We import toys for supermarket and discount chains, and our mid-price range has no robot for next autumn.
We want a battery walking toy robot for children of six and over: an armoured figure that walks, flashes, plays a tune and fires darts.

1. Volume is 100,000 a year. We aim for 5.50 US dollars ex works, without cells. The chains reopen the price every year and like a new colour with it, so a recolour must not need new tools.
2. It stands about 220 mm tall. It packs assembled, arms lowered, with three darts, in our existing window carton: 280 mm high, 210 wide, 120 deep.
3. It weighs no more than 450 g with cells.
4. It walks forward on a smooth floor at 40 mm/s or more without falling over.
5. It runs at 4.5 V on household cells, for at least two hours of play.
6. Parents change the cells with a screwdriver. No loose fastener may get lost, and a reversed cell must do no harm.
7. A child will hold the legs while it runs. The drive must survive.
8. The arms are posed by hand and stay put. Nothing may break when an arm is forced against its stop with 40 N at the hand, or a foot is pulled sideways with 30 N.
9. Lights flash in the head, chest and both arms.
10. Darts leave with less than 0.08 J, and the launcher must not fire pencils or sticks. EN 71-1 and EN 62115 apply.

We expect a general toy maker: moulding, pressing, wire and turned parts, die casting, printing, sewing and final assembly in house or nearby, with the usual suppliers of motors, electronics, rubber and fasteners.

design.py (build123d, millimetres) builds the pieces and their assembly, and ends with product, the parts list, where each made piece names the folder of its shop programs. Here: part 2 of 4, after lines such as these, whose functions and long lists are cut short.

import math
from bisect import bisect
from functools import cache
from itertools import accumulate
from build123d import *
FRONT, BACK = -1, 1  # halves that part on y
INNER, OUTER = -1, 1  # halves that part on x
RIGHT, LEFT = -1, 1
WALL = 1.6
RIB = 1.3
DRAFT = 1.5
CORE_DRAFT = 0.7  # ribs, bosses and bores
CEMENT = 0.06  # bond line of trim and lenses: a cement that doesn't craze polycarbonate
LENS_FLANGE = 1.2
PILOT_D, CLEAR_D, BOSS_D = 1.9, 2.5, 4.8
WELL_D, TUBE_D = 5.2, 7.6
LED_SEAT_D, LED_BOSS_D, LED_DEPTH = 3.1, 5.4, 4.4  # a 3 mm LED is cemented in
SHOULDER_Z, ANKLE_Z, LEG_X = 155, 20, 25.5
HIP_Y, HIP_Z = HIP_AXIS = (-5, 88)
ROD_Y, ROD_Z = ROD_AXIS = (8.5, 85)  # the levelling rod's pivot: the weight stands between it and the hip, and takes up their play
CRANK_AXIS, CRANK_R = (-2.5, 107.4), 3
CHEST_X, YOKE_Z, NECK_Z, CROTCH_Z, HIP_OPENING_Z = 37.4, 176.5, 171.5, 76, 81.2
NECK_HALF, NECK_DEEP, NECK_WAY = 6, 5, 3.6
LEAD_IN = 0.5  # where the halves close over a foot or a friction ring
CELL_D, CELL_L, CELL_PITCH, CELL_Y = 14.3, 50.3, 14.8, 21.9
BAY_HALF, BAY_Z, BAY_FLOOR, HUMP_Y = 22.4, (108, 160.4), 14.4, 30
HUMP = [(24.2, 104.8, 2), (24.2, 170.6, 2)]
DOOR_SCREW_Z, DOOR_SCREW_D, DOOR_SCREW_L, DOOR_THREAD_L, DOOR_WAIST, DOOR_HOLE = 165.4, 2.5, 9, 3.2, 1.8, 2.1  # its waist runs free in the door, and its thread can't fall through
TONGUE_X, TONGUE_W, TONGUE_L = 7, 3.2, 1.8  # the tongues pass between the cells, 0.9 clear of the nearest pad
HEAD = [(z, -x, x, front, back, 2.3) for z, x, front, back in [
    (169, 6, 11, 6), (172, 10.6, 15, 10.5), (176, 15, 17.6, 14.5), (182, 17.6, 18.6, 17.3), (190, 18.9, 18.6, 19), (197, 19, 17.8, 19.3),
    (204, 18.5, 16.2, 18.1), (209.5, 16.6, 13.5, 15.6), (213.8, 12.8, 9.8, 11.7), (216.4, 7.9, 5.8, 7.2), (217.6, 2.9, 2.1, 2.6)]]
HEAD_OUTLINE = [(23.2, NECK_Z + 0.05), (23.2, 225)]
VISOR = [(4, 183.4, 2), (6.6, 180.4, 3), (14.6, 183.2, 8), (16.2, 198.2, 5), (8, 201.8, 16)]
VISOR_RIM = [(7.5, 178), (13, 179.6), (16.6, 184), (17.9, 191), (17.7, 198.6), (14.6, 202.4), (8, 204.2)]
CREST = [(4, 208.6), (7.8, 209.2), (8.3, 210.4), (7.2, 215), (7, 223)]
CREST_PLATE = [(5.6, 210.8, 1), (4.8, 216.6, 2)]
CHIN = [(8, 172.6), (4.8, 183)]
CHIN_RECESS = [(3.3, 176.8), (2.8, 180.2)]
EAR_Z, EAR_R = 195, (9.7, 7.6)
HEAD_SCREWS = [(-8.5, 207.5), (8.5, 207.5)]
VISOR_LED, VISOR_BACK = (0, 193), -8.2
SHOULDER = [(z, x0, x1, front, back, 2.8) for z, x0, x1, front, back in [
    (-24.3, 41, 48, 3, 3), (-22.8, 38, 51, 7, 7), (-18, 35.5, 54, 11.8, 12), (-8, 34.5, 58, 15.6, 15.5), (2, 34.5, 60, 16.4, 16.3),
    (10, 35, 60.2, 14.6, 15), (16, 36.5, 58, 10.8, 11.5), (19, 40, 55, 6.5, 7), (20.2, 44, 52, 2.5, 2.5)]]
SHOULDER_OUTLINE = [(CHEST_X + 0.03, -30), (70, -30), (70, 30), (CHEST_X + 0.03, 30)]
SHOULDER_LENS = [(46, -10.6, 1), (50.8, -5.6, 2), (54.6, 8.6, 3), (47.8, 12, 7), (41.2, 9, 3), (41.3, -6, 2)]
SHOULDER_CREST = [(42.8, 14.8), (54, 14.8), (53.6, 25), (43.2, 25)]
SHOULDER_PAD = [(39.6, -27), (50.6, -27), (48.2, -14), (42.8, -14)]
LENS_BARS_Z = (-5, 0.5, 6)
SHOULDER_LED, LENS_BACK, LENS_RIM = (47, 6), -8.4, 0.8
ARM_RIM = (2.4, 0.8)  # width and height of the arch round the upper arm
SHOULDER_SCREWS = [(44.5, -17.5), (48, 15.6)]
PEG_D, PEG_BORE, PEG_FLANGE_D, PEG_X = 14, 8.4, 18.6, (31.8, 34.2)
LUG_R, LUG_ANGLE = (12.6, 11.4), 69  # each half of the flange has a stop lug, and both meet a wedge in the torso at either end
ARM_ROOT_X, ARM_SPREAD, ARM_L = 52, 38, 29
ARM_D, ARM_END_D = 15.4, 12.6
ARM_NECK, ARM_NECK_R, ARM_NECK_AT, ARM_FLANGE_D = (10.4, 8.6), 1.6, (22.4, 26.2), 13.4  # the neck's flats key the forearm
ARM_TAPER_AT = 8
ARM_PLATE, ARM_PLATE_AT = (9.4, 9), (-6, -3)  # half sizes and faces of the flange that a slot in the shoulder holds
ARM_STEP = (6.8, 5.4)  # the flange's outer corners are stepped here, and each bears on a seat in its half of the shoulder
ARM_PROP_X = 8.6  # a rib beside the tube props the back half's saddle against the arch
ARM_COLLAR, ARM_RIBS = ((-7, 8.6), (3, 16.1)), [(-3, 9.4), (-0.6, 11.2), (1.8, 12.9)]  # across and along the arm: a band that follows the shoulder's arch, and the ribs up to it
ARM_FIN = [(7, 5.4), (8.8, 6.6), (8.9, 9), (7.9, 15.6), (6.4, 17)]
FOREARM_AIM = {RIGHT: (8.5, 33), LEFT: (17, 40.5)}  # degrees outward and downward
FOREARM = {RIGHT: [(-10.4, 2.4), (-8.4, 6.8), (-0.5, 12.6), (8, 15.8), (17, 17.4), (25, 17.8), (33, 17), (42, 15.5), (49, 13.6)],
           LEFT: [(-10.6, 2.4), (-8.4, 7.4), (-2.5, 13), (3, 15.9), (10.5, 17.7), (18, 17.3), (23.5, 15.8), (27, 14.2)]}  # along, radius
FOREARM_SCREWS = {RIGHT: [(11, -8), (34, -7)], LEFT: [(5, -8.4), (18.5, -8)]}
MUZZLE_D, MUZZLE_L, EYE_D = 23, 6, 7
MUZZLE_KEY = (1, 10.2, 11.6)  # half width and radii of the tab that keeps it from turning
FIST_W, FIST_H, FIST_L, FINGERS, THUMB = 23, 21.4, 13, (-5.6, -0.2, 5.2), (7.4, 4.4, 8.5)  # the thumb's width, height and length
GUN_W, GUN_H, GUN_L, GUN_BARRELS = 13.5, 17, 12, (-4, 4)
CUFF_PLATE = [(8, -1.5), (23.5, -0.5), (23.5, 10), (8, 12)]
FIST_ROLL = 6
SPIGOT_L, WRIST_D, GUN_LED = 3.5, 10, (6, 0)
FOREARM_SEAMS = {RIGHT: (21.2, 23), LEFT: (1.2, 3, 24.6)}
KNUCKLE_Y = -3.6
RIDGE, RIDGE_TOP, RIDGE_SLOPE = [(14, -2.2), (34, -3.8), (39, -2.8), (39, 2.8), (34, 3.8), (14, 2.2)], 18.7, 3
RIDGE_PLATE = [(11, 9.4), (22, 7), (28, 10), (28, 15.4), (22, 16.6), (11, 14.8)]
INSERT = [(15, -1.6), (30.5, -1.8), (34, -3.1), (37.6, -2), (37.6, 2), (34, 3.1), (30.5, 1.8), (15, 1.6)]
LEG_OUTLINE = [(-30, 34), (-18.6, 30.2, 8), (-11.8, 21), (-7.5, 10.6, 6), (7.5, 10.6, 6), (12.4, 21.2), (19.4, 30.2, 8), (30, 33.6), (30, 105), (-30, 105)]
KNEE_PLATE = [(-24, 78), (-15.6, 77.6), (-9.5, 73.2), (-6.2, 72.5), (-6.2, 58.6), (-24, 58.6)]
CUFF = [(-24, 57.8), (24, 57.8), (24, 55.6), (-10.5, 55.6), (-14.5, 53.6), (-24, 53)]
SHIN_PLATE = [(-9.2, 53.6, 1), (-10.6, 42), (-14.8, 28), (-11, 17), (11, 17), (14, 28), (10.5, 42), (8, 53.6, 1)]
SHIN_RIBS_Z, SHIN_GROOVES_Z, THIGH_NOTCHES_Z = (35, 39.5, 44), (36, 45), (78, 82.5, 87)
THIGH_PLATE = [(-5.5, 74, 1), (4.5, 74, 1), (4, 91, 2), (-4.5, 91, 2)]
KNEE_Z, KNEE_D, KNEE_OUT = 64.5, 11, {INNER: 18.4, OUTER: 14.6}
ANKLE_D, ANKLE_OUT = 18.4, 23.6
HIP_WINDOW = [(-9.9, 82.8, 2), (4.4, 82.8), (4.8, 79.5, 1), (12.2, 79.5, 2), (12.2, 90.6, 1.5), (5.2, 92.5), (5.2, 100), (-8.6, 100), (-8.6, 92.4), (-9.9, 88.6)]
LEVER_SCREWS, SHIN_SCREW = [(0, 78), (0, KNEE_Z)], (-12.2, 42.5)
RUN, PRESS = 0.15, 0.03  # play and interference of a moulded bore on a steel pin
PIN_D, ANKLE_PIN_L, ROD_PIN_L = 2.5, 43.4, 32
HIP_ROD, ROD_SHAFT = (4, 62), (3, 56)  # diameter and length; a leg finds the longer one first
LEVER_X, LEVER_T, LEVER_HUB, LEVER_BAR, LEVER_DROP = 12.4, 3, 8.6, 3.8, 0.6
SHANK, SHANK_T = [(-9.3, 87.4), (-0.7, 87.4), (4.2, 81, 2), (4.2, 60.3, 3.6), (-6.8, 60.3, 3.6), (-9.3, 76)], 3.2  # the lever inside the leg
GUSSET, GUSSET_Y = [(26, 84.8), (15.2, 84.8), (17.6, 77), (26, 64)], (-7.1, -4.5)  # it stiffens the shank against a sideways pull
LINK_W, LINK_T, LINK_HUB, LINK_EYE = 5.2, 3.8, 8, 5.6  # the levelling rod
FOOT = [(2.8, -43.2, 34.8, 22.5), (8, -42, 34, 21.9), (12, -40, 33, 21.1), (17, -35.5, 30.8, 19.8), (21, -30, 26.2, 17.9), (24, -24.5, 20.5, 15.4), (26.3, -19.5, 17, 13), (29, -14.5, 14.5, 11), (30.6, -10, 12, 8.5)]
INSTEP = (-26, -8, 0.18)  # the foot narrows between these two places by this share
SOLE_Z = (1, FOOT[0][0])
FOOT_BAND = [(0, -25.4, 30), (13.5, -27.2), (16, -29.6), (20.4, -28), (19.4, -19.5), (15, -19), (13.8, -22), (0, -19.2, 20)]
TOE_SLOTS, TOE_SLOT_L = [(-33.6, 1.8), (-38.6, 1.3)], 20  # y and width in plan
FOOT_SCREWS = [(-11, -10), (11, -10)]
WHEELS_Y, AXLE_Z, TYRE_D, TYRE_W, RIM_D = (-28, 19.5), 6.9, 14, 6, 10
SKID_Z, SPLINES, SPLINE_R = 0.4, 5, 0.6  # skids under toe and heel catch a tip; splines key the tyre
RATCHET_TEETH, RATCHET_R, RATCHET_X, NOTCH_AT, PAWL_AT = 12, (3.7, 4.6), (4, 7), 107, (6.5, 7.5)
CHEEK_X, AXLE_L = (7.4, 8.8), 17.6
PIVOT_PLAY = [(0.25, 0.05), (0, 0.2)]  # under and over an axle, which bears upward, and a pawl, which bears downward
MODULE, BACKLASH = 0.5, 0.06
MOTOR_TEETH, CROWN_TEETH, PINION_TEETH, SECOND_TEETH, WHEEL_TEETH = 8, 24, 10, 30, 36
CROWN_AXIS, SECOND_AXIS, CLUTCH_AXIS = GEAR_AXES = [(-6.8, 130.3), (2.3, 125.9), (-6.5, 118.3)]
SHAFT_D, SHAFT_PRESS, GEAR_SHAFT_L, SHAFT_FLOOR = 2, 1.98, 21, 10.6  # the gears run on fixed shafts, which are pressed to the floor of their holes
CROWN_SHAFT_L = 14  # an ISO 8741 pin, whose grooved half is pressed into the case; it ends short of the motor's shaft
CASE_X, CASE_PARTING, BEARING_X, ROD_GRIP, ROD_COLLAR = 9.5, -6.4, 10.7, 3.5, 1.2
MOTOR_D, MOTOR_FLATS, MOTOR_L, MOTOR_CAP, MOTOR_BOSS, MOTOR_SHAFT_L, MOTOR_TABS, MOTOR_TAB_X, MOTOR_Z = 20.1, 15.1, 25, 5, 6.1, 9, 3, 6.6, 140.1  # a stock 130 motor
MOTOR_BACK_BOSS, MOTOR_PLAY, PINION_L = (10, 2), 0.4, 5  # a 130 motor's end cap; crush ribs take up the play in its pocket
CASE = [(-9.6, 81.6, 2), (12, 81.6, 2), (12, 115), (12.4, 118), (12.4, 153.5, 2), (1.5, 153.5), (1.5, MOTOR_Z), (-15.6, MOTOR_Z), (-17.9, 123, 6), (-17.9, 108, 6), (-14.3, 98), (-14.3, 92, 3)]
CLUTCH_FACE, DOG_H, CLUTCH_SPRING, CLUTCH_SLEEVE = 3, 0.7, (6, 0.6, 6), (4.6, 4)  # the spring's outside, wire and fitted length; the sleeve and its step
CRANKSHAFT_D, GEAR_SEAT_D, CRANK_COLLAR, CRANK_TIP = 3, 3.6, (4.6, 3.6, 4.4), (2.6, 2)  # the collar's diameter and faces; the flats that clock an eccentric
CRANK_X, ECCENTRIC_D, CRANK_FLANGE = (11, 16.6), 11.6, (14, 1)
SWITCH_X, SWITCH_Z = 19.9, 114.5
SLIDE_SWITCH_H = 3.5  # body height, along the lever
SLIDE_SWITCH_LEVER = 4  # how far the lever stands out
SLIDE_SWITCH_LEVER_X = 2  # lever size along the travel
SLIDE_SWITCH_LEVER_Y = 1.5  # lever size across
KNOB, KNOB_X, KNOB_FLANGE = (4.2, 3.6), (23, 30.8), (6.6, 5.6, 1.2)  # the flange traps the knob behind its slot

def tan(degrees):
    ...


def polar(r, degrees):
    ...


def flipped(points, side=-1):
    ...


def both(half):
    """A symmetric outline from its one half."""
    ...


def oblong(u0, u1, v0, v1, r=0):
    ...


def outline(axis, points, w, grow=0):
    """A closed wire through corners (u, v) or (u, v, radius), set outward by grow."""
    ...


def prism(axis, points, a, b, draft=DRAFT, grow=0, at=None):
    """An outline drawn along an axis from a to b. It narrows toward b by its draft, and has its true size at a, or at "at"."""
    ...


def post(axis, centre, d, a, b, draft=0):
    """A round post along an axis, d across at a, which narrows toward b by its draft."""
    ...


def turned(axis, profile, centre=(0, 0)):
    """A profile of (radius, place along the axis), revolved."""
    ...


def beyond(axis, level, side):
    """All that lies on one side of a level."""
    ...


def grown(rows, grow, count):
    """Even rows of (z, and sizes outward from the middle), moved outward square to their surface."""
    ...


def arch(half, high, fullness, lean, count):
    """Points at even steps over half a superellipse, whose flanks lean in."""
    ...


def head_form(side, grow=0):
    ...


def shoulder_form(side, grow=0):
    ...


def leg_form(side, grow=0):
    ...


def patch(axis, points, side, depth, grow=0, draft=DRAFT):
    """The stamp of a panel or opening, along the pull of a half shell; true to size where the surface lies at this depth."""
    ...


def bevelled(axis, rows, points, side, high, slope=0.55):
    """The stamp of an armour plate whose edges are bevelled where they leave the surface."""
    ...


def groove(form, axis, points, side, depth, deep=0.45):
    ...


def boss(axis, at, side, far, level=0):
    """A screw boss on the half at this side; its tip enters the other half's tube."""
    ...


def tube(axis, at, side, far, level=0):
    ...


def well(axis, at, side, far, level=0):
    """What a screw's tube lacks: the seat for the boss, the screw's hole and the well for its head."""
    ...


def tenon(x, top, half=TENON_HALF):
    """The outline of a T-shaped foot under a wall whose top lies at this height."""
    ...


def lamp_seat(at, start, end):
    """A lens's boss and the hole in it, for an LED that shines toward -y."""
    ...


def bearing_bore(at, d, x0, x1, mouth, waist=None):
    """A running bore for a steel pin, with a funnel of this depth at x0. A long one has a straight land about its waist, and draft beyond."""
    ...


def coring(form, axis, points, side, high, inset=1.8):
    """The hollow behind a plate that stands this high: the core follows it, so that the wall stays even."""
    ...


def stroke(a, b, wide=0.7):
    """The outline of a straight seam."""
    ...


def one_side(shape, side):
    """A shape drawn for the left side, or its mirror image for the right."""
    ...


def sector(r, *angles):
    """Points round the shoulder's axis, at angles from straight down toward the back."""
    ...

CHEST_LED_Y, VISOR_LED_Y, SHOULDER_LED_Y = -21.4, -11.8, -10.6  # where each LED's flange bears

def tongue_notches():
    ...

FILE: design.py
def make_battery_door():
    half, low, high = HUMP[0][0] - 0.3, BAY_Z[0] - 2.6, BAY_Z[1] + 0.8
    with BuildPart() as door:
        add(prism("y", both([(half, low, 1.5), (half, high, 1.5), (5.6, high), (4, DOOR_SCREW_Z + 4.2, 2)]), HUMP_Y, HUMP_Y + WALL, 3))
        add(tongue_notches(), mode=Mode.SUBTRACT)
        for s in (RIGHT, LEFT):
            under, z = HUMP_Y - WALL - 0.05, BAY_Z[0] + 0.3
            hook = [(HUMP_Y + 1, z), (under, z), (under, z - TONGUE_L + 0.4), (under - 0.4, z - TONGUE_L), (under - 1.2, z - TONGUE_L), (under - 1.2, z + 1.5), (HUMP_Y + 1, z + 1.6)]
            add(prism("x", hook, s * (TONGUE_X - TONGUE_W / 2), s * (TONGUE_X + TONGUE_W / 2), 0))
        add([prism("y", oblong(-7, 7, z, z + 1.2), HUMP_Y + 1, HUMP_Y + WALL + 0.5, 10) for z in (BAY_Z[1] - 7, BAY_Z[1] - 10, BAY_Z[1] - 13)])  # thumb grip
        add([prism("y", oblong(-20, 20, z - 0.5, z + 0.5), HUMP_Y + 1, CELL_Y + CELL_D / 2 + 0.1, 3, at=HUMP_Y) for z in (BAY_Z[0] + 12, BAY_Z[1] - 12)])  # hold the cells down
        add(post("y", (0, DOOR_SCREW_Z), DOOR_HOLE, HUMP_Y - 1, HUMP_Y + 3), mode=Mode.SUBTRACT)  # the screw is driven through it once, and stays
    return door.part


def make_switch_knob():
    with BuildPart() as knob:
        add(prism("x", oblong(-KNOB[0] / 2, KNOB[0] / 2, -KNOB[1] / 2, KNOB[1] / 2, 0.8), *KNOB_X, 1))
        long, wide, thick = KNOB_FLANGE
        add(prism("x", oblong(-long / 2, long / 2, -wide / 2, wide / 2, 1), KNOB_X[0], KNOB_X[0] + thick))
        tip = SWITCH_X + SLIDE_SWITCH_H / 2 + SLIDE_SWITCH_LEVER
        add(prism("x", oblong(-SLIDE_SWITCH_LEVER_X / 2, SLIDE_SWITCH_LEVER_X / 2, -SLIDE_SWITCH_LEVER_Y / 2, SLIDE_SWITCH_LEVER_Y / 2), KNOB_X[0], tip, 0, -0.03), mode=Mode.SUBTRACT)
    return knob.part


# ---------------------------------------------------------------- head

def ear(s, depth=0):
    (big, small), root = EAR_R, 15.5
    profile = [(0, root), (big, root), (big, 20), (big - 0.7, 20.7), (small + 0.3, 20.9), (small, 22.2), (small - 2.2, 24), (0, 24)]
    if depth:
        profile = [(0, 12), (small - depth + 0.4, 12), (small - depth, 24), (0, 24)]
    return turned("x", [(r, s * x) for r, x in profile], (0, EAR_Z))


def head_inside(side, depth):
    return head_form(side, -depth).fuse(ear(RIGHT, depth), ear(LEFT, depth)) & prism("y", both(HEAD_OUTLINE), -2 * side, 25 * side, grow=-depth, at=0)


def neck_way(side, grow=0):
    return prism("y", oblong(-NECK_WAY, NECK_WAY, NECK_Z - 5, NECK_Z + 3), -side, side * (NECK_WAY + grow), 1, grow)


def helmet(side):
    with BuildPart() as shell:
        add(head_form(side))
        add(head_form(side, 1.6) & bevelled("y", HEAD, both(CREST), side, 1.6, 0.4))
        if side == FRONT:
            add(head_form(side, 0.9) & bevelled("y", HEAD, both(VISOR_RIM), side, 0.9))
            add(head_form(side, 1.9) & bevelled("y", HEAD, both(CHIN), side, 1.9))
            add(head_form(side, 2) & patch("y", both(CREST_PLATE), side, 12))
            add(patch("y", both(CHIN_RECESS), side, 19, draft=-DRAFT) - head_form(side, 1.2), mode=Mode.SUBTRACT)
        add([ear(RIGHT), ear(LEFT)])
        add(prism("y", both(HEAD_OUTLINE), 0, 25 * side), mode=Mode.INTERSECT)
        add(prism("y", tenon(0, NECK_Z, NECK_HALF), 0, side * NECK_DEEP, 1))
        add(head_inside(side, WALL), mode=Mode.SUBTRACT)
        add(neck_way(side), mode=Mode.SUBTRACT)
        add([coring(head_form, "y", both(points), side, 1.2, inset) for points, inset in [(CREST[1::3], 3), *[(CHIN_RECESS, -0.8)] * (side == FRONT)]], mode=Mode.SUBTRACT)
        add([(boss if side == FRONT else tube)("y", at, side, 22) & head_form(side, -WALL / 2) for at in HEAD_SCREWS])
        if side == FRONT:
            add(patch("y", both(VISOR), side, 12, draft=-CORE_DRAFT) & beyond("y", -4, FRONT), mode=Mode.SUBTRACT)
        else:
            add([well("y", at, side, 22) for at in HEAD_SCREWS], mode=Mode.SUBTRACT)
    return shell.part


def make_helmet_front():
    return helmet(FRONT)


def make_helmet_back():
    return helmet(BACK)


def make_visor():
    seat, hole = lamp_seat(VISOR_LED, VISOR_LED_Y, -17.2)
    with BuildPart() as visor:
        add(head_form(FRONT, 0.1) & patch("y", both(VISOR), FRONT, 12, -0.15, CORE_DRAFT))
        add(head_form(FRONT, -WALL - CEMENT) & patch("y", both(VISOR), FRONT, 12, LENS_FLANGE, CORE_DRAFT) & prism("y", oblong(-14.4, 14.4, 175, 205), 0, -25, CORE_DRAFT))
        add(head_form(FRONT, -WALL - LENS_FLANGE), mode=Mode.SUBTRACT)
        add(beyond("y", VISOR_BACK, BACK), mode=Mode.SUBTRACT)
        add(seat)
        add(hole, mode=Mode.SUBTRACT)
    return visor.part


# ---------------------------------------------------------------- arms

def upper_arm_plane(side=LEFT):
    """Along z from the shoulder to the elbow; y stays y."""
    out, down = polar(1, ARM_SPREAD)[::-1]
    return Plane((side * ARM_ROOT_X, 0, 0), x_dir=(-down, 0, -side * out), z_dir=(side * out, 0, -down))


def upper_arm_tube(grow=0):
    start = ARM_PLATE_AT[1] - 0.5
    return turned("z", [(0, start), (ARM_D / 2 + grow, start), (ARM_D / 2 + grow, ARM_TAPER_AT), (ARM_END_D / 2 + grow, ARM_NECK_AT[0] - 0.3), (0, ARM_NECK_AT[0] + 0.3)])


def upper_arm_neck(grow=0, pull=None):
    """With the pull of a forearm's half, it is the seat in that half, which opens toward the parting."""
    corners = [Vector(u * (ARM_NECK[0] / 2 - ARM_NECK_R), v * (ARM_NECK[1] / 2 - ARM_NECK_R)) for u, v, _ in oblong(-1, 1, -1, 1)]
    if pull is not None:
        across = pull.cross(Vector(0, 0, 1))
        first, *_, last = sorted(corners, key=across.dot)
        corners = [first, max(corners, key=pull.dot), last, *(corner + (across * s * tan(DRAFT) - pull) * 12 for corner, s in ((last, 1), (first, -1)))]
    return prism("z", [(p.X, p.Y, 0.01) for p in corners], ARM_NECK_AT[0] - 1, ARM_NECK_AT[1] + 0.9, 0, ARM_NECK_R + grow)


def upper_arm_bore():
    return turned("z", [(0, ARM_PLATE_AT[0] - 1), (ARM_D / 2 - WALL + 0.05, ARM_PLATE_AT[0] - 1), (ARM_D / 2 - WALL - 0.15, ARM_TAPER_AT), (ARM_END_D / 2 - WALL, ARM_NECK_AT[0] - 2.5), (2.8, ARM_NECK_AT[0] - 1.2), (2.7, ARM_L), (0, ARM_L)])


def arm_plate(side, outer, deep, grow=0):
    step = prism("y", oblong(-20, -ARM_STEP[0] - grow, -20, 20), side * (ARM_STEP[1] + grow), side * 25, -CORE_DRAFT)
    return prism("y", oblong(-outer, ARM_PLATE[0], *ARM_PLATE_AT), 0, side * deep, CORE_DRAFT, grow) - step


def arm_socket(side):
    """A slot for the upper arm's flange, with a seat for its step, a saddle for its tube and a way for the leads. In front it ends at the lens."""
    outer, (start, end) = 15, ARM_PLATE_AT
    slot = oblong(-outer, ARM_PLATE[0] if side == BACK else 0, start, end)
    block, mouth = prism("y", slot, 0, side * 20, -CORE_DRAFT, WALL), prism("y", slot, 0, side * 1.4, 20, LEAD_IN)
    socket = upper_arm_plane() * block.cut(arm_plate(side, outer, 20, 0.05), mouth, upper_arm_tube(0.05), post("z", (0, 0), ARM_D - 2 * WALL - 2, start - 3, end))
    return socket if side == BACK else socket - patch("y", SHOULDER_LENS, FRONT, 14, LENS_RIM + 0.1, CORE_DRAFT)


def make_upper_arm():
    with BuildPart() as arm:
        add(upper_arm_tube())
        add(upper_arm_neck())
        add(turned("z", [(0, ARM_NECK_AT[1] - 0.4), (ARM_FLANGE_D / 2, ARM_NECK_AT[1] + 0.2), (ARM_FLANGE_D / 2, ARM_NECK_AT[1] + 1.3), (0, ARM_NECK_AT[1] + 2.4)]))
        add([arm_plate(side, *ARM_PLATE) & post("z", (0, 0), 2 * ARM_PLATE[0] + 4, -10, 0) for side in (FRONT, BACK)])
        add([prism("y", flipped(ARM_FIN), 0, side * 1.3, 12) for side in (FRONT, BACK)])
        for points, high in [(stroke(*ARM_COLLAR, 1.2), 0.6), *((oblong(x - 0.5, x + 0.5, z, z + 2.2), 0.4) for x, z in ARM_RIBS)]:
            add([upper_arm_tube(high) & prism("y", points, 0, side * 10, at=side * 6) for side in (FRONT, BACK)])
        add(upper_arm_bore(), mode=Mode.SUBTRACT)
    return arm.part


def shoulder_inside(side, depth):
    return shoulder_form(side, -depth) & prism("y", SHOULDER_OUTLINE, -2 * side, 25 * side, grow=-depth, at=0)


def shoulder_notches(grow=0):
    return [upper_arm_plane() * upper_arm_tube(0.05 + grow), post("x", (0, 0), PEG_BORE + 2 * grow, PEG_X[0] - 1, CHEST_X + 3)]


@cache
def shoulder(side):
    with BuildPart() as shell:
        add(shoulder_form(side))
        add(shoulder_form(side, 1.6) & bevelled("y", SHOULDER, SHOULDER_CREST, side, 1.6, 0.4))
        add(shoulder_form(side, 0.9) & patch("y", SHOULDER_PAD, side, 11, draft=6))
        add(shoulder_form(side, ARM_RIM[1]) & upper_arm_plane() * post("z", (0, 0), ARM_D + 2 * ARM_RIM[0], -3, ARM_NECK_AT[0]))
        if side == FRONT:
            add(shoulder_form(side, 0.9) & patch("y", SHOULDER_LENS, side, 14, 1.9, 1))
        add(prism("y", SHOULDER_OUTLINE, 0, 25 * side), mode=Mode.INTERSECT)
        # The peg with its flange and stop lug
        lug = prism("x", [(side * y, side * z) for y, z in [(0, 0), *sector(25, 0, LUG_ANGLE)]], 31, 39, 0)
        flange = post("x", (0, 0), PEG_FLANGE_D, 30, 40) + (lug & turned("x", [(0, PEG_X[0]), *zip(LUG_R, PEG_X), (0, PEG_X[1])]))
        add(post("x", (0, 0), PEG_D, sum(PEG_X) / 2, CHEST_X + 1) & beyond("y", 0, side))
        add(flange & prism("y", oblong(*PEG_X, -14, 14), 0, side * 13, 1))
        add(shoulder_inside(side, WALL), mode=Mode.SUBTRACT)
        add(shoulder_notches(), mode=Mode.SUBTRACT)
        inside = shoulder_form(side, -WALL / 2)
        add([(boss if side == FRONT else tube)("y", at, side, 20) & inside for at in SHOULDER_SCREWS])
        add(arm_socket(side) & shoulder_inside(side, WALL / 2))
        if side == FRONT:
            add(patch("y", SHOULDER_LENS, side, 14, draft=-CORE_DRAFT) & beyond("y", -8.2, FRONT), mode=Mode.SUBTRACT)
        else:
            add(upper_arm_plane() * prism("y", oblong(ARM_PROP_X, ARM_PROP_X + RIB, ARM_PLATE_AT[1] + 1, 20), 0, 20, -CORE_DRAFT) & inside)
            fillet([edge for edge in shell.edges(Select.NEW) if edge.center().Y > 1], WALL / 2)
            add([well("y", at, side, 20) for at in SHOULDER_SCREWS], mode=Mode.SUBTRACT)
    return shell.part


def lens_hollow(grow=0):
    return shoulder_form(FRONT, 0.6 - WALL + grow) & patch("y", SHOULDER_LENS, FRONT, 14, grow - 1.5, CORE_DRAFT)


@cache
def shoulder_lens():
    seat, hole = lamp_seat(SHOULDER_LED, SHOULDER_LED_Y, -18)
    plug = patch("y", SHOULDER_LENS, FRONT, 14, -0.15, CORE_DRAFT)
    with BuildPart() as lens:
        add(shoulder_form(FRONT, 0.6) & plug)
        for z in LENS_BARS_Z:
            add(shoulder_form(FRONT, 1.1) & prism("y", oblong(43, 49.4 + (z + 5) / 4, z - 0.8, z + 0.8), -12, -20, DRAFT))
        add(shoulder_form(FRONT, -WALL - CEMENT) & patch("y", SHOULDER_LENS, FRONT, 14, LENS_RIM, CORE_DRAFT))
        add([shoulder_form(FRONT, -WALL - LENS_FLANGE), lens_hollow()], mode=Mode.SUBTRACT)
        add(beyond("y", LENS_BACK, BACK), mode=Mode.SUBTRACT)
        add(seat & shoulder_form(FRONT))
        add(hole, mode=Mode.SUBTRACT)
    return lens.part


def make_left_shoulder_front():
    return shoulder(FRONT)


def make_left_shoulder_back():
    return shoulder(BACK)


def make_right_shoulder_front():
    return one_side(shoulder(FRONT), RIGHT)


def make_right_shoulder_back():
    return one_side(shoulder(BACK), RIGHT)


def make_left_shoulder_lens():
    return shoulder_lens()


def make_right_shoulder_lens():
    return one_side(shoulder_lens(), RIGHT)


def forearm_plane(side):
    """At the elbow: x runs along the forearm, and the upper arm lies in the parting, toward +y."""
    arm, (outward, downward) = upper_arm_plane(side), FOREARM_AIM[side]
    level, down = polar(1, downward)
    ahead, out = polar(level, outward)
    aim = Vector(side * out, -ahead, -down)
    return Plane(arm.origin + arm.z_dir * ARM_L, x_dir=aim, z_dir=arm.z_dir.cross(aim))


def in_forearm(side, shape):
    """A shape of the upper arm, as the forearm sees it."""
    return forearm_plane(side).location.inverse() * upper_arm_plane(side).location * shape


def facing(side, quarter):
    """Turns +z to the forearm's top (0), inner side (1), underside (2) or outer side (3); it parts between them."""
    return Rot(-90 + side * (-45 + 90 * quarter), 0, 0)


def egg(side, half, grow=0):
    """One half of a forearm's round body, grown or shrunk all round. It reaches a little past its parting."""
    sections = []
    for x, (r,), _ in grown(FOREARM[side], grow, 12):
        ends = [Vector(x, polar(r, a)[0], half * polar(r, a)[1]) for a in (-10, 90, 190)]
        sections.append(Wire([Edge.make_three_point_arc(*ends), Edge.make_line(ends[2], ends[0])]))
    return Solid.make_loft(sections)


def wrist_limit(half, end):
    return prism("z", oblong(-20, end, -25, 25), -4 * half, 22 * half, CORE_DRAFT, at=0)


def pad(points, top, deep):
    """An armour pad whose flanks are bevelled to leave the mould."""
    along = [x for x, *_ in points]
    return prism("z", points, top, top - deep, -47) & prism("z", oblong(min(along), max(along), -20, 20), top + 1, top - deep - 1, -20, -0.1, top)


def ridge_place():
    return facing(RIGHT, 0) * Pos(22, 0, RIDGE_TOP) * Rot(0, RIDGE_SLOPE, 0) * Pos(-22, 0, 0)


def forearm_inside(side, half, depth):
    room = egg(side, half, -depth)
    return room & wrist_limit(half, FOREARM[LEFT][-1][0] - depth - 0.05) if side == LEFT else room


def forearm_notches(side, grow=0):
    end = FOREARM[side][-1][0]
    mouth = post("x", (0, 0), (MUZZLE_D + 0.2 if side == RIGHT else WRIST_D) + 2 * grow, end - 2.5, end + (3 if side == RIGHT else SPIGOT_L + 0.2))
    return [in_forearm(side, upper_arm_tube(0.08 + grow)), mouth]


def forearm(side, half):
    """The half toward +z or -z; the screws enter from below."""
    upper, end = half == -side, FOREARM[side][-1][0]
    with BuildPart() as shell:
        add(egg(side, half))
        floor = egg(side, half, -0.4)
        add([prism("z", oblong(x, x + 0.6, -25, 25), -4 * half, 22 * half, -CORE_DRAFT, at=0) - floor for x in FOREARM_SEAMS[side]], mode=Mode.SUBTRACT)
        if side == RIGHT:
            add(turned("x", [(0, end - 1), (13.1, end - 1), (13.1, end + 0.6), (12.4, end + 1.2), (0, end + 1.2)]))
            add(facing(side, 3 if upper else 1) * pad([(32, -2.6), (40, -1.8), (40, 1.8), (32, 2.6)], 17.9, 4.6))
            add([ridge_place() * pad(RIDGE, 0, 5.4), egg(side, half, 0.7) & prism("z", RIDGE_PLATE, 0, 22, 3, at=12)] if upper else facing(side, 2) * pad(oblong(26, 36, -2.2, 2.2), 18.2, 4.4))
        else:
            add(egg(side, half, 1) & prism("z", CUFF_PLATE, 0, 22 * half, at=15 * half) if upper else facing(side, 1) * pad([(13, -1.6), (19.5, -3), (19.5, 3), (13, 1.6)], 18.5, 4.4))
            add(wrist_limit(half, end - 0.05), mode=Mode.INTERSECT)
            spigot = facing(side, 0) * Rot(-FIST_ROLL, 0, 0) * prism("x", fist_outline(), end - 1, end + SPIGOT_L + 1, DRAFT, -WALL - CEMENT, end)
            add(spigot & wrist_limit(half, end + SPIGOT_L))
        add(beyond("z", 0, half), mode=Mode.INTERSECT)
        add(forearm_inside(side, half, WALL), mode=Mode.SUBTRACT)
        if side == RIGHT and upper:
            add(ridge_place() * prism("z", INSERT, -0.3, 0.5, -47, 0.1), mode=Mode.SUBTRACT)
        add(forearm_notches(side), mode=Mode.SUBTRACT)
        # The seat of the upper arm, the screws' bosses and the rib behind the muzzle's flange
        way = in_forearm(side, Edge.make_line((0, 0, 0), (0, 0, 1))).tangent_at()
        seat = Rot(0, 0, math.degrees(math.atan2(-way.Y, -way.X))) * prism("z", oblong(ARM_L - ARM_NECK_AT[1] + 0.2, ARM_L - ARM_NECK_AT[0] - 0.2, -20, 20), 0, half * 22, -CORE_DRAFT)
        pull = upper_arm_plane(side).to_local_coords(upper_arm_plane(side).origin + forearm_plane(side).z_dir * half)
        ribs = [seat - in_forearm(side, upper_arm_neck(0.02, pull)), *((boss if upper else tube)("z", at, half, 22) for at in FOREARM_SCREWS[side])]
        if side == RIGHT:
            keyway = prism("z", oblong(30, 55, 0, MUZZLE_KEY[2] + 0.2), -half, half * (MUZZLE_KEY[0] + 0.05))
            ribs.append(prism("z", oblong(end - WALL - 2.9, end - WALL - 1.6, -20, 20), 0, half * 22, -CORE_DRAFT).cut(post("x", (0, 0), 19, 30, 55), keyway))
        inside = forearm_inside(side, half, WALL / 2)
        add([rib & inside for rib in ribs])
        if not upper:
            add([well("z", at, half, 22) for at in FOREARM_SCREWS[side]], mode=Mode.SUBTRACT)
    return shell.part


def make_right_forearm_top():
    return forearm(RIGHT, 1)


def make_right_forearm_bottom():
    return forearm(RIGHT, -1)


def make_left_forearm_top():
    return forearm(LEFT, -1)


def make_left_forearm_bottom():
    return forearm(LEFT, 1)


def make_forearm_insert():
    with BuildPart() as insert:
        add(prism("z", INSERT, 0, 1.2, 8))
        add(prism("z", [(32, -1.1), (34, -2.2), (36.6, -1.2), (36.6, 1.2), (34, 2.2), (32, 1.1)], 1, 1.9, 15))
        add([prism("z", oblong(x, x + 3, -1.1, 1.1), 1, 1.6, 10) for x in (17, 21.5, 26)])
    return insert.part


def make_round_muzzle():
    """On z = 0 its flange bears behind the forearm's lip."""
    r, lip, tip = MUZZLE_D / 2, WALL + 1.4, WALL + 1.4 + MUZZLE_L
    with BuildPart() as muzzle:
        add(turned("z", [(r - 1.5, -1.4), (r + 0.8, -1.4), (r + 0.7, -0.05), (r, -0.05), (r - 0.1, lip + 1), (r - 1.6, lip + 1.4), (6.6, tip - 1), (6.3, tip), (EYE_D / 2 + 0.9, tip),
                         (EYE_D / 2, tip - 0.6), (EYE_D / 2, tip - 1.8), (5.6, tip - 1.8), (r - 2.6, lip - 0.1), (r - 1.6, lip - 0.4)]))
        add(prism("z", oblong(r + 0.3, r + 2, -5, 5), 0, -2, 0), mode=Mode.SUBTRACT)  # a flat sinks the gate
        add(prism("z", oblong(-MUZZLE_KEY[0], *MUZZLE_KEY), -1.3, -2.8))
        rib = prism("y", [(r - 1.3, lip + 1), (r - 1.4, lip + 2.2), (7, tip - 0.6), (6.6, tip - 1.4), (r - 2.2, lip + 1)], -0.5, 0.5, 0)
        add([Rot(0, 0, 18 * k) * rib for k in range(20)])
        add([Rot(0, 0, 45 + 90 * k + 9) * prism("z", oblong(r - 2.4, r - 0.4, -1.1, 1.1), lip + 0.6, lip + 2.6, 8) for k in range(4)])
    return muzzle.part


EYE_LED_Z = -4.6  # where the LED's flange bears


def make_muzzle_eye():
    with BuildPart() as eye:
        add(turned("z", [(0, -1.2), (5.2, -1.2), (5.1, 0), (EYE_D / 2 - 0.05, 0), (EYE_D / 2 - 0.1, 1), (2, 1.5), (0, 1.7)]))
        add(post("z", (0, 0), LED_BOSS_D, EYE_LED_Z, -1, -CORE_DRAFT))
        add(post("z", (0, 0), LED_SEAT_D, EYE_LED_Z, EYE_LED_Z + LED_DEPTH), mode=Mode.SUBTRACT)
    return eye.part


def fist_outline():
    return [(-FIST_W / 2, -FIST_H / 2, 4), (FIST_W / 2, -FIST_H / 2, 2.4), (FIST_W / 2, FIST_H / 2, 2.4), (-FIST_W / 2, FIST_H / 2, 4)]

def fist_form(depth=0):
    """It points along x from the wrist; the fingers curl round its inner edge, toward -y."""
    plan = [(-5, -FIST_W / 2 - 0.2), (FIST_L, -FIST_W / 2 - 0.2, 5.5), (FIST_L, FIST_W / 2 + 0.2, 2.2), (-5, FIST_W / 2 + 0.2)]
    return prism("x", fist_outline(), -1 if depth else 0, FIST_L + 1, DRAFT, -depth, 0) & prism("z", plan, -15, 15, 0, -depth)


def thumb(depth=0):
    wide, high, long = THUMB
    return prism("x", oblong(-wide / 2, wide / 2, FIST_H / 2 - 4, FIST_H / 2 + high, 2.4), -1 if depth else 0, long - depth, 4, -depth, 0)


def lamp_notch():
    return prism("x", oblong(FIST_W / 2 - 3, FIST_W / 2 + 1, -2.4, 2.4), -1, GUN_LED[0] + 2.6)


def make_fist():
    with BuildPart() as fist:
        add(fist_form())
        lines = [oblong(-20, FIST_W / 2 - 1.5, z - 0.4, z + 0.4) for z in FINGERS]
        add([prism("x", line, 1.5, FIST_L + 1, -1) - fist_form(0.5) for line in lines], mode=Mode.SUBTRACT)
        add([prism("x", oblong(y, y + 0.7, -15, 15), FIST_L - 0.4, FIST_L + 1, -10) for y in (KNUCKLE_Y, FIST_W / 2 - 3.9)], mode=Mode.SUBTRACT)
        add(thumb())
        add([fist_form(WALL), thumb(WALL), lamp_notch()], mode=Mode.SUBTRACT)
    return fist.part


def make_wrist_gun():
    """A smoked box, open toward the fist at z = 0; its barrels point along x."""
    body = oblong(0.2, GUN_L, -GUN_H / 2, GUN_H / 2, 1.8)
    with BuildPart() as gun:
        add(prism("z", body, 0, GUN_W, 1))
        add([prism("z", oblong(x, x + 1.6, -GUN_H / 2 + 2.5, GUN_H / 2 - 2.5), GUN_W - 1, GUN_W + 0.7, 15) for x in (2.2, 5.3, 8.4)])
        for y in GUN_BARRELS:
            add(turned("x", [(1.8, GUN_L - 1), (3.3, GUN_L - 1), (3.1, GUN_L + 0.9), (2, GUN_L + 0.9)], (y, GUN_W / 2)))
        add(prism("z", body, -1, GUN_W - WALL, 1, -WALL, 0), mode=Mode.SUBTRACT)
        add(post("z", GUN_LED, LED_BOSS_D, GUN_W - WALL - LED_DEPTH, GUN_W - 1, -CORE_DRAFT))
        add(post("z", GUN_LED, LED_SEAT_D, GUN_W - WALL - LED_DEPTH, GUN_W - WALL), mode=Mode.SUBTRACT)
    return gun.part


# ---------------------------------------------------------------- legs and feet

def ankle_hollow(side, depth):
    r = ANKLE_D / 2 - depth
    return turned("x", [(0, side * 12), (r + 0.2, side * 12), (r - 0.6, side * (ANKLE_OUT - depth)), (0, side * (ANKLE_OUT - depth))], (0, ANKLE_Z))


def leg_screws():
    return [*LEVER_SCREWS, SHIN_SCREW]


@cache
def leg(side):
    """The inner or outer half of the left leg, which parts on x = 0."""
    with BuildPart() as shell:
        add(leg_form(side))
        panels = [(KNEE_PLATE, 1.3), (SHIN_PLATE, 1.5), *[(THIGH_PLATE, 2.3)] * (side == OUTER)]
        add([leg_form(side, high) & patch("x", points, side, 13, draft=1) for points, high in [*panels, (CUFF, 1.9)]])
        add([leg_form(side, 2.3) & patch("x", oblong(-6, 4, z - 1.1, z + 1.1), side, 18) for z in SHIN_RIBS_Z])
        grooves = [groove(leg_form, "x", oblong(-25, -13.6 + (z - 36) * 0.26, z - 0.4, z + 0.4), side, 8) for z in SHIN_GROOVES_Z]
        if side == OUTER:
            grooves += [groove(leg_form, "x", oblong(-2.8, 2, z - 0.9, z + 0.9), side, 12, -1.8) for z in THIGH_NOTCHES_Z]
        add(grooves, mode=Mode.SUBTRACT)
        add(prism("x", LEG_OUTLINE, 0, side * 27, 1), mode=Mode.INTERSECT)
        r, out = KNEE_D / 2, KNEE_OUT[side]
        add(turned("x", [(u, side * w) for u, w in [(0, 9), (r + 0.2, 9), (r, out - 1), (r - 1, out), (r - 1.9, out), (r - 2.2, out - 0.5), (0, out - 0.5)]], (0, KNEE_Z)))
        r, out = ANKLE_D / 2, ANKLE_OUT
        add(turned("x", [(u, side * w) for u, w in [(0, 16), (r + 0.1, 16), (r - 0.1, out - 1), (r - 1, out), (r - 2.6, out), (r - 3, out - 0.5), (r - 4, out - 0.5), (r - 4.5, out), (0, out)]], (0, ANKLE_Z)))
        add([leg_form(side, -WALL), ankle_hollow(side, WALL)], mode=Mode.SUBTRACT)
        # The hollows behind the armour, the screws' bosses with the ribs that bear the lever, and the ankle's bearing
        hollows = [coring(leg_form, "x", points, side, high, WALL) & prism("x", LEG_OUTLINE, 0, side * 27, 1, -4) for points, high in panels]
        if side == OUTER:
            hollows.append(post("x", (0, KNEE_Z), KNEE_D - 2 * WALL + 0.2, 8, KNEE_OUT[side] - 0.5 - WALL, CORE_DRAFT))
            cross = [prism("x", oblong(y - a, y + a, z - b, z + b), SHANK_T, 22, -CORE_DRAFT) - post("x", (y, z), PILOT_D + 1, 0, 22)
                     for y, z in LEVER_SCREWS for a, b in ((4.2, RIB / 2), (RIB / 2, 4.2))]
            ribs = [*(boss("x", at, side, 22) for at in leg_screws()), *cross]
        else:
            ribs = [tube("x", at, side, 22) for at in leg_screws()]
        add([hollow.cut(*ribs) for hollow in hollows], mode=Mode.SUBTRACT)
        add([rib & leg_form(side, -WALL / 2) for rib in ribs])
        add(post("x", foot_pins()[0], 6.2, side * 17, side * (ANKLE_OUT - 1), -CORE_DRAFT))
        add(bearing_bore(foot_pins()[0], PIN_D, side * 17, side * (ANKLE_PIN_L / 2 + 0.3), 0.8), mode=Mode.SUBTRACT)
        if side == INNER:
            add([*(well("x", at, side, 22) for at in leg_screws()), prism("x", HIP_WINDOW, 1, -18, -1)], mode=Mode.SUBTRACT)
    return shell.part


def make_left_leg_outer():
    return leg(OUTER)


def make_left_leg_inner():
    return leg(INNER)


def make_right_leg_outer():
    return one_side(leg(OUTER), RIGHT)


def make_right_leg_inner():
    return one_side(leg(INNER), RIGHT)


def shoe_line(z, toe, heel, half):
    """The foot's outline in plan, narrower from the instep back."""
    points, _ = arch((toe + heel) / 2, half, 3.4, 0, 16)
    side = []
    for p in points:
        y = (heel - toe) / 2 + p.real
        t = min(max((y - INSTEP[0]) / (INSTEP[1] - INSTEP[0]), 0), 1)
        side.append((p.imag * (1 - INSTEP[2] * t * t * (3 - 2 * t)), y))
    return Wire([Edge.make_spline([Vector(x, y, z) for x, y in both(side)], periodic=True, parameters=list(range(33)))])


@cache
def foot_form(grow=0):
    """The shoe, grown or shrunk all round; it reaches a little below the sole's top."""
    rows = [(z, -toe, heel, half) for z, toe, heel, half in [(0.5, FOOT[0][1] - 0.4, FOOT[0][2] + 0.25, FOOT[0][3] + 0.25), *FOOT[1:]]]
    return Solid.make_loft([shoe_line(z, *sizes) for z, sizes, _ in grown(rows, grow, 14)])


def foot_inside(depth):
    return foot_form(-depth) & beyond("z", FOOT[-1][0] - depth, -1)


def foot_pins():
    return [(y, z - HIP_Z + ANKLE_Z) for y, z in (HIP_AXIS, ROD_AXIS)]


def pivots(y):
    """Where a wheel's axle and its pawl's pivot lie."""
    return [(y, AXLE_Z), (y + PAWL_AT[0], AXLE_Z + PAWL_AT[1])]


def make_foot():
    gap = LINK_HUB / 2 + 0.2
    with BuildPart() as foot:
        add(foot_form())
        add(foot_form(0.6) & prism("z", [*FOOT_BAND[1:-1], FOOT_BAND[-1], *flipped(FOOT_BAND[-2:0:-1]), FOOT_BAND[0]], 4, 32, 1, at=20))
        add([prism("z", oblong(-TOE_SLOT_L / 2, TOE_SLOT_L / 2, y - w / 2, y + w / 2, 0.4), 6, 25, -CORE_DRAFT, at=12) - foot_form(-0.5) for y, w in TOE_SLOTS], mode=Mode.SUBTRACT)
        add(beyond("z", SOLE_Z[1], 1), mode=Mode.INTERSECT)
        add(foot_inside(WALL), mode=Mode.SUBTRACT)
        # Walls for the pins, keepers over the axles and screw bosses
        ribs = [prism("z", flipped(oblong(gap + 0.2, gap + 0.2 + RIB, HIP_Y - 3.5, ROD_Y + 3.6), s), foot_pins()[1][1] - 3.2, 33, -CORE_DRAFT) for s in (RIGHT, LEFT)]
        ribs += [prism("z", flipped(oblong(*CHEEK_X, y - 1.8, y + 1.8), s), z + SHAFT_D / 2 + over, 33, -CORE_DRAFT)
                 for wheel in WHEELS_Y for (y, z), (_, over) in zip(pivots(wheel), PIVOT_PLAY) for s in (RIGHT, LEFT)]
        ribs += [boss("z", at, 1, 33, SOLE_Z[1] + 3.4) for at in FOOT_SCREWS]
        inside = foot_inside(WALL / 2)
        add([rib & inside for rib in ribs])
        add([prism("z", oblong(-gap + 0.05, gap - 0.05, ROD_Y - 5.3, ROD_Y + 5.3), 22, 33, -CORE_DRAFT), *(post("x", at, PIN_D - PRESS, -25, 25) for at in foot_pins())], mode=Mode.SUBTRACT)
    return foot.part


def make_sole():
    _, toe, heel, half = FOOT[0]
    level = SOLE_Z[1] + 3.4
    with BuildPart() as sole:
        add(Solid.make_loft([shoe_line(z, -toe - back, heel - back, half - back) for z, back in zip(SOLE_Z, (0.7, 0))], ruled=True))
        for wheel in WHEELS_Y:
            for s in (RIGHT, LEFT):
                (y0, z0), (y1, z1) = pivots(wheel)
                cheeks = [prism("z", flipped(oblong(*CHEEK_X, a, b), s), top, SOLE_Z[1] - 0.5, -CORE_DRAFT) for a, b, top in ((y0 - 2.8, y1 - 2, z0 + 0.8), (y1 - 2.6, y1 + 2.3, z1 + 0.8))]
                add(cheeks)
                add([prism("x", oblong(y - (SHAFT_D + RUN) / 2, y + (SHAFT_D + RUN) / 2, z - SHAFT_D / 2 - under, z + 3, 1), s * 6, s * 10, 0) for (y, z), (under, _) in zip(pivots(wheel), PIVOT_PLAY)], mode=Mode.SUBTRACT)
            add(prism("z", oblong(-TYRE_W / 2 - 0.8, RATCHET_X[1] + 0.15, wheel - 6.6, wheel + 6.6, 0.6), 0, SOLE_Z[1] + 0.01, 0), mode=Mode.SUBTRACT)
        add([prism("z", skid, SOLE_Z[0], SKID_Z, 10) for skid in (oblong(-7, 7, heel - 3.4, heel - 1.3, 0.8), oblong(-3.5, 3.5, toe + 0.9, toe + 3, 0.8))])
        add([post("z", at, TUBE_D, level, SOLE_Z[1] - 0.5, -CORE_DRAFT) for at in FOOT_SCREWS])
        add([well("z", at, -1, 0, level) for at in FOOT_SCREWS], mode=Mode.SUBTRACT)
    return sole.part


def make_wheel():
    (root, tip), step, half = RATCHET_R, 360 / RATCHET_TEETH, TYRE_W / 2
    with BuildPart() as wheel:
        add(turned("z", [(0, -RATCHET_X[1]), (2.1, -RATCHET_X[1]), (2.2, -half), (RIM_D / 2 - 0.4, -half), (RIM_D / 2, -half + 0.4), (RIM_D / 2, half), (5.7, half), (5.7, RATCHET_X[0]), (0, RATCHET_X[0])]))
        with BuildSketch(Plane.XY.offset(RATCHET_X[0])):
            Polygon(*[p for k in range(RATCHET_TEETH) for p in (polar(root, k * step), polar(tip, k * step + 1), polar(tip, k * step + 4))], align=None)
        extrude(amount=RATCHET_X[1] - RATCHET_X[0])
        add([post("z", polar(RIM_D / 2 - 0.1, 360 * k / SPLINES), 2 * SPLINE_R, half, 0.6 - half, CORE_DRAFT) for k in range(SPLINES)])
        add(turned("z", [(2.2, -half - 1), (3.8, -half - 1), (3.6, half - 1), (2.35, half - 1)]), mode=Mode.SUBTRACT)
        Hole(SHAFT_PRESS / 2)
    return wheel.part


def make_tyre():
    with BuildPart() as tyre:
        with BuildSketch():
            Circle(TYRE_D / 2)
            with PolarLocations(TYRE_D / 2 + 0.15, 20, 9):
                Circle(0.45, mode=Mode.SUBTRACT)
            Circle(RIM_D / 2 - 0.2, mode=Mode.SUBTRACT)
            with PolarLocations(RIM_D / 2 - 0.1, SPLINES):
                Circle(SPLINE_R, mode=Mode.SUBTRACT)
        extrude(amount=TYRE_W / 2, both=True)
    return tyre.part


def make_pawl():
    y, z = PAWL_AT
    with BuildPart() as pawl:
        Cylinder(SHAFT_D / 2 - 0.05, AXLE_L)
        add(post("z", (0, 0), 3.2, RATCHET_X[1] + 0.15, -RATCHET_X[1] - 0.15, CORE_DRAFT))
        finger = [(-0.98, 3.64), (0.8, 4.75), (y - 0.3, z - 1.3), (y - 0.3, z + 1.2), (-0.9, 7.9), (-1.6, 7.2), (-1.4, 5)]
        add(prism("z", [(u - y, v - z) for u, v in finger], RATCHET_X[0] + 0.7, RATCHET_X[1] + 0.15, 0))
    return pawl.part


LEVER_L, LEVER_WAIST = math.dist(HIP_AXIS, CRANK_AXIS), (CASE_X + LEG_X + SHANK_T) / 2
LEVER_LEAN = math.degrees(math.asin((CRANK_AXIS[0] - HIP_Y) / LEVER_L))  # toward the back


@cache
def leg_lever():
    """About the left hip: the looped arm rides on the eccentric, the shank is clamped in the leg."""
    slot, half, low, high = ECCENTRIC_D / 2 + 0.1, LEVER_HUB / 2, LEVER_L - CRANK_R, LEVER_L + CRANK_R
    wide, lean, in_leg = slot + LEVER_BAR, Rot(-LEVER_LEAN, 0, 0), Pos(0, -HIP_Y, -HIP_Z)
    loop = [(0.5 - half, 0), (half - 0.3, 1), (wide, low - 4, 6), (wide, high + wide, wide - 0.1), (-wide, high + wide, wide - 0.1), (-wide, low - 4, 6), (0.5 - half, 7.2)]
    web = both([(2.9, 0.2 - half), (half, 0), (2.9, half - 0.2)])
    with BuildPart() as lever:
        add(lean * prism("x", loop, LEVER_X, LEVER_X + LEVER_T, 0))
        add(in_leg * prism("x", SHANK, LEG_X, LEG_X + SHANK_T, CORE_DRAFT))
        add(post("x", (0, 0), LEVER_HUB - 1, CASE_X + 0.3, LEVER_X + 1, -CORE_DRAFT))
        add(Solid.make_loft([outline("x", [(u, v - drop) for u, v in web], x) for x, drop in ((LEVER_X, 0), (LEG_X + SHANK_T, LEVER_DROP))], ruled=True))
        add(in_leg * (prism("x", oblong(*GUSSET_Y, 50, HIP_Z), LEG_X + 1, LEVER_X, CORE_DRAFT) & prism("y", GUSSET, -10, 0, 0)))
        add([lean * prism("x", oblong(-slot, slot, low - slot - 0.3, high + slot + 0.3, slot - 0.05), LEVER_X, 20, 0), bearing_bore((0, 0), HIP_ROD[0], CASE_X + 0.3, LEG_X + SHANK_T, 1, LEVER_WAIST),
             *(in_leg * post("x", at, BOSS_D + 0.2, LEG_X, LEG_X + SHANK_T + 1, -CORE_DRAFT) for at in LEVER_SCREWS)], mode=Mode.SUBTRACT)
    return lever.part


def make_left_leg_lever():
    return leg_lever()


def make_right_leg_lever():
    return one_side(leg_lever(), RIGHT)


def make_levelling_rod():
    """Its upper eye is a sleeve that reaches out of the thigh to the gear case, where fingers can guide it."""
    length, r, mouth, end = HIP_Z - ANKLE_Z, LINK_EYE / 2, CASE_X + 0.3 - LEG_X, ROD_SHAFT[1] / 2 - LEG_X
    with BuildPart() as rod:
        add([prism("x", oblong(-LINK_W / 2, LINK_W / 2, -length, 0), 0, s * LINK_T / 2, CORE_DRAFT) for s in (RIGHT, LEFT)])
        for z, d, a, b in ((0, ROD_SHAFT[0], mouth, end), (-length, PIN_D, -LINK_HUB / 2, LINK_HUB / 2)):
            add(turned("x", [(0, a), (r + a * tan(CORE_DRAFT), a), (r, 0), (r - b * tan(CORE_DRAFT), b), (0, b)], (0, z)))
            add(bearing_bore((0, z), d, a, b, 0.6, 0), mode=Mode.SUBTRACT)
    return rod.part


PIN_CHAMFER = 0.3


def pin(d, length):
    with BuildPart() as wire:
        Cylinder(d / 2, length)
        chamfer(wire.edges().filter_by(GeomType.CIRCLE), PIN_CHAMFER)
    return wire.part


def hip_profile(d, length):
    """A rod with long points, and a collar that stops it flush with the gear case."""
    r, half, point, collar = d / 2, length / 2, d / 5, (d + ROD_COLLAR) / 2
    return [(0, -half), (r - point, -half), (r, 1.5 * point - half), (r, CASE_X - ROD_COLLAR), (collar, CASE_X - ROD_COLLAR), (collar, CASE_X), (r, CASE_X),
            (r, half - 1.5 * point), (r - point, half), (0, half)]


def make_hip_rod():
    with BuildPart() as rod:
        add(turned("z", hip_profile(*HIP_ROD)))
    return rod.part


def make_rod_shaft():
    with BuildPart() as shaft:
        add(turned("z", hip_profile(*ROD_SHAFT)))
    return shaft.part


def make_ankle_pin():
    return pin(PIN_D, ANKLE_PIN_L)


def make_rod_pin():
    return pin(PIN_D, ROD_PIN_L)


def make_axle():
    return pin(SHAFT_D, AXLE_L)



def teeth(count, z0, z1):
    """An involute spur gear of 20 degrees pressure angle, with a tooth on +x."""
    pitch = MODULE * count / 2
    base, tip, root = pitch * math.cos(math.radians(20)), pitch + MODULE, pitch - 1.25 * MODULE
    involute = lambda r: math.degrees(math.tan(a := math.acos(min(base / r, 1))) - a)
    half = lambda r: 90 / count - math.degrees(BACKLASH / 4 / pitch) + involute(pitch) - involute(r)
    radii = [max(root, base), (max(root, base) + tip) / 2, tip]
    edges = []
    for k in range(count):
        middle, following = 360 * k / count, 360 * (k + 1) / count
        rising, falling = ([Vector(*polar(r, middle + s * half(r)), z0) for r in radii[::-s]] for s in (-1, 1))
        feet = [Vector(*polar(root, a), z0) for a in (middle + half(root), following - half(root))] if root < base else []
        floor = [falling[-1], *feet, Vector(*polar(radii[0], following - half(radii[0])), z0)]
        edges += [Edge.make_three_point_arc(*rising), Edge.make_line(rising[-1], falling[0]), Edge.make_three_point_arc(*falling), *map(Edge.make_line, floor, floor[1:])]
    return Solid.extrude(Face(Wire(edges)), (0, 0, z1 - z0))


def hub(d, z0, z1):
    return post("z", (0, 0), d, z0, z1, CORE_DRAFT)


# Along the shafts: the three meshes, the back of the crown wheel, and how far a hub may reach.
# Between the first two meshes the clutch wheel has room to ride out of its dogs.
FIRST_MESH, SECOND_MESH, THIRD_MESH, CROWN_BACK, HUB_END = (-2.3, -0.7), (0.6, CLUTCH_FACE), (4.8, 7.8), -2.6, CASE_X - RIB - 0.15
CROWN_FACE, THRUST_X = CASE_PARTING + 2.65, CLUTCH_FACE + 0.5  # the root of the crown's teeth; where the first two gears bear on their bosses
SPRING_SEAT = SECOND_MESH[0] - CLUTCH_SPRING[2]


def make_motor_pinion():
    with BuildPart() as pinion:
        add(teeth(MOTOR_TEETH, 0, PINION_L))  # it is pressed on until it stands just clear of the motor's boss
        Hole(SHAFT_D / 2 - 0.02)
    return pinion.part


def make_crown_gear():
    top, root, inner, outer = CASE_PARTING + 1.6, CROWN_FACE, 5.6, 6.7
    tooth = Solid.make_loft([outline("x", both([(low / 2, root + 0.01), (high / 2, top)]), r) for r, low, high in ((inner, 0.86, 0.42), (outer, 1.46, 0.26))], ruled=True)
    with BuildPart() as gear:
        add(post("z", (0, 0), 2 * outer + 0.4, root, CROWN_BACK))
        add([Rot(0, 0, 360 * k / CROWN_TEETH) * tooth for k in range(CROWN_TEETH)])
        add(teeth(PINION_TEETH, CROWN_BACK, FIRST_MESH[1] + 0.15))
        add(hub(3.7, FIRST_MESH[1], THRUST_X))
        Hole((SHAFT_D + RUN) / 2)
    return gear.part


def make_second_gear():
    with BuildPart() as gear:
        add(teeth(SECOND_TEETH, *FIRST_MESH))
        add(teeth(PINION_TEETH, FIRST_MESH[1], THRUST_X))
        add(hub(4.8, FIRST_MESH[0], -HUB_END))
        add(prism("z", oblong(0, 4, -0.7, 0.7), CLUTCH_FACE, THRUST_X + 1, -5), mode=Mode.SUBTRACT)  # sinks the gate below the thrust face, beyond the mesh
        Hole((SHAFT_D + RUN) / 2)
    return gear.part


def clutch_dogs(grow=0):
    """Six ramps of 45 degrees, which ride out of their notches at about 22 mN m; the stalled motor would give 55 there."""
    dog = prism("x", both([(0.4 + DOG_H + 2 * grow, CLUTCH_FACE + 0.1), (0.3 + grow, CLUTCH_FACE - DOG_H - grow)]), 3.2 - grow, 4.8 + grow, 0)
    return [Rot(0, 0, 60 * k) * dog for k in range(6)]


def make_clutch_pinion():
    """Its sleeve carries the wheel and the spring; the collar is pressed up to the sleeve's step."""
    sleeve, step = CLUTCH_SLEEVE
    with BuildPart() as pinion:
        add(post("z", (0, 0), 10.2, CLUTCH_FACE, CLUTCH_FACE + 1.3))
        add(clutch_dogs())
        add(teeth(PINION_TEETH, CLUTCH_FACE + 1.3, HUB_END))
        add(turned("z", [(0, -HUB_END), (step / 2 - 0.3, -HUB_END), (step / 2, 0.4 - HUB_END), (step / 2, SPRING_SEAT), (sleeve / 2 - 0.07, SPRING_SEAT),
                         (sleeve / 2, SECOND_MESH[0] - DOG_H), (sleeve / 2, CLUTCH_FACE), (0, CLUTCH_FACE)]))
        Hole((SHAFT_D + RUN) / 2)
    return pinion.part


def make_clutch_wheel():
    with BuildPart() as wheel:
        add(teeth(WHEEL_TEETH, *SECOND_MESH))
        add(clutch_dogs(0.03), mode=Mode.SUBTRACT)
        Hole((CLUTCH_SLEEVE[0] + RUN) / 2)
    return wheel.part


def make_clutch_collar():
    with BuildPart() as collar:
        add(hub(CLUTCH_SPRING[0] + 0.8, SPRING_SEAT, -HUB_END))
        Hole(CLUTCH_SLEEVE[1] / 2 - 0.045)
    return collar.part


def make_output_gear():
    """It passes over the journal, and is pressed on its knurled seat up to the collar."""
    with BuildPart() as gear:
        add(teeth(WHEEL_TEETH, *THIRD_MESH))
        add(hub(7, THIRD_MESH[1], HUB_END))
        add(hub(7, THIRD_MESH[0], CRANK_COLLAR[2]))
        Hole((GEAR_SEAT_D - PRESS) / 2)
        chamfer(gear.faces().sort_by(Axis.Z)[0].inner_wires()[0].edges(), 0.3)
    return gear.part


def crank_tip(grow=0):
    wide, thick = CRANK_TIP
    return oblong(-thick / 2 - grow, thick / 2 + grow, -wide / 2 - grow, wide / 2 + grow)


def make_crank_disc():
    """An eccentric, pressed on the flats of the crankshaft up to its shoulder. Its flange keeps the leg on the hip rod."""
    (root, end), (flange, thick), r = CRANK_X, CRANK_FLANGE, ECCENTRIC_D / 2
    with BuildPart() as disc:
        add(Pos(CRANK_R, 0, 0) * turned("z", [(0, root), (r - 0.6, root), (r, root + 1), (r, end - thick), (flange / 2, end - thick), (flange / 2, end), (0, end)]))
        add([post("z", (CRANK_R + 1.3, s * 2.3), 3.6, root, end - RIB, CORE_DRAFT) for s in (-1, 1)], mode=Mode.SUBTRACT)
        add([prism("z", crank_tip(-0.03), root, end, 0), prism("z", crank_tip(0.15), root, root + 0.5, 21)], mode=Mode.SUBTRACT)
    return disc.part


def make_gear_shaft():
    return pin(SHAFT_D, GEAR_SHAFT_L)


def make_crown_shaft():
    return pin(SHAFT_D, CROWN_SHAFT_L)


def crankshaft_profile():
    """Two journals, the collar and the output gear's seat."""
    r, half, seat, (collar, start, stop) = CRANKSHAFT_D / 2, CRANK_X[1] - 0.4, GEAR_SEAT_D / 2, CRANK_COLLAR
    return [(0, -half), (r - 0.6, -half), (r, 0.6 - half), (r, start), (collar / 2, start), (collar / 2, stop), (seat, stop), (seat, THIRD_MESH[1] - 0.3), (r, THIRD_MESH[1]),
            (r, half - 0.6), (r - 0.6, half), (0, half)]


def make_crankshaft():
    with BuildPart() as shaft:
        add(turned("z", crankshaft_profile()))
        add([post("z", (0, 0), 5, s * CRANK_X[0], s * CRANK_X[1]) - prism("z", crank_tip(), -20, 20, 0) for s in (RIGHT, LEFT)], mode=Mode.SUBTRACT)
    return shaft.part


def coil(outside, wire, length):
    with BuildPart() as spring:
        Cylinder(outside / 2, length, align=(Align.CENTER, Align.CENTER, Align.MIN))
        Hole(outside / 2 - wire)
    return spring.part


def make_clutch_spring():
    return coil(*CLUTCH_SPRING)


def can(grow, z0, z1):
    """The outline of a 130 motor."""
    return post("z", (0, 0), MOTOR_D + 2 * grow, z0, z1) & prism("z", oblong(-20, 20, -MOTOR_FLATS / 2 - grow, MOTOR_FLATS / 2 + grow), z0 - 1, z1 + 1, 0)


def motor_cradle(side, depth=0):
    y, half = CROWN_AXIS[0], (MOTOR_FLATS + MOTOR_PLAY) / 2 + RIB
    return prism("x", oblong(y - half, y + half, MOTOR_Z - 2.4, MOTOR_Z + MOTOR_L + MOTOR_PLAY + 1.5, 1), CASE_PARTING, CASE_PARTING + side * ((MOTOR_D + MOTOR_PLAY) / 2 + RIB - depth), CORE_DRAFT, -depth)


def case_box(side, depth=0):
    return prism("x", CASE, CASE_PARTING, side * (CASE_X - depth), CORE_DRAFT, -depth)
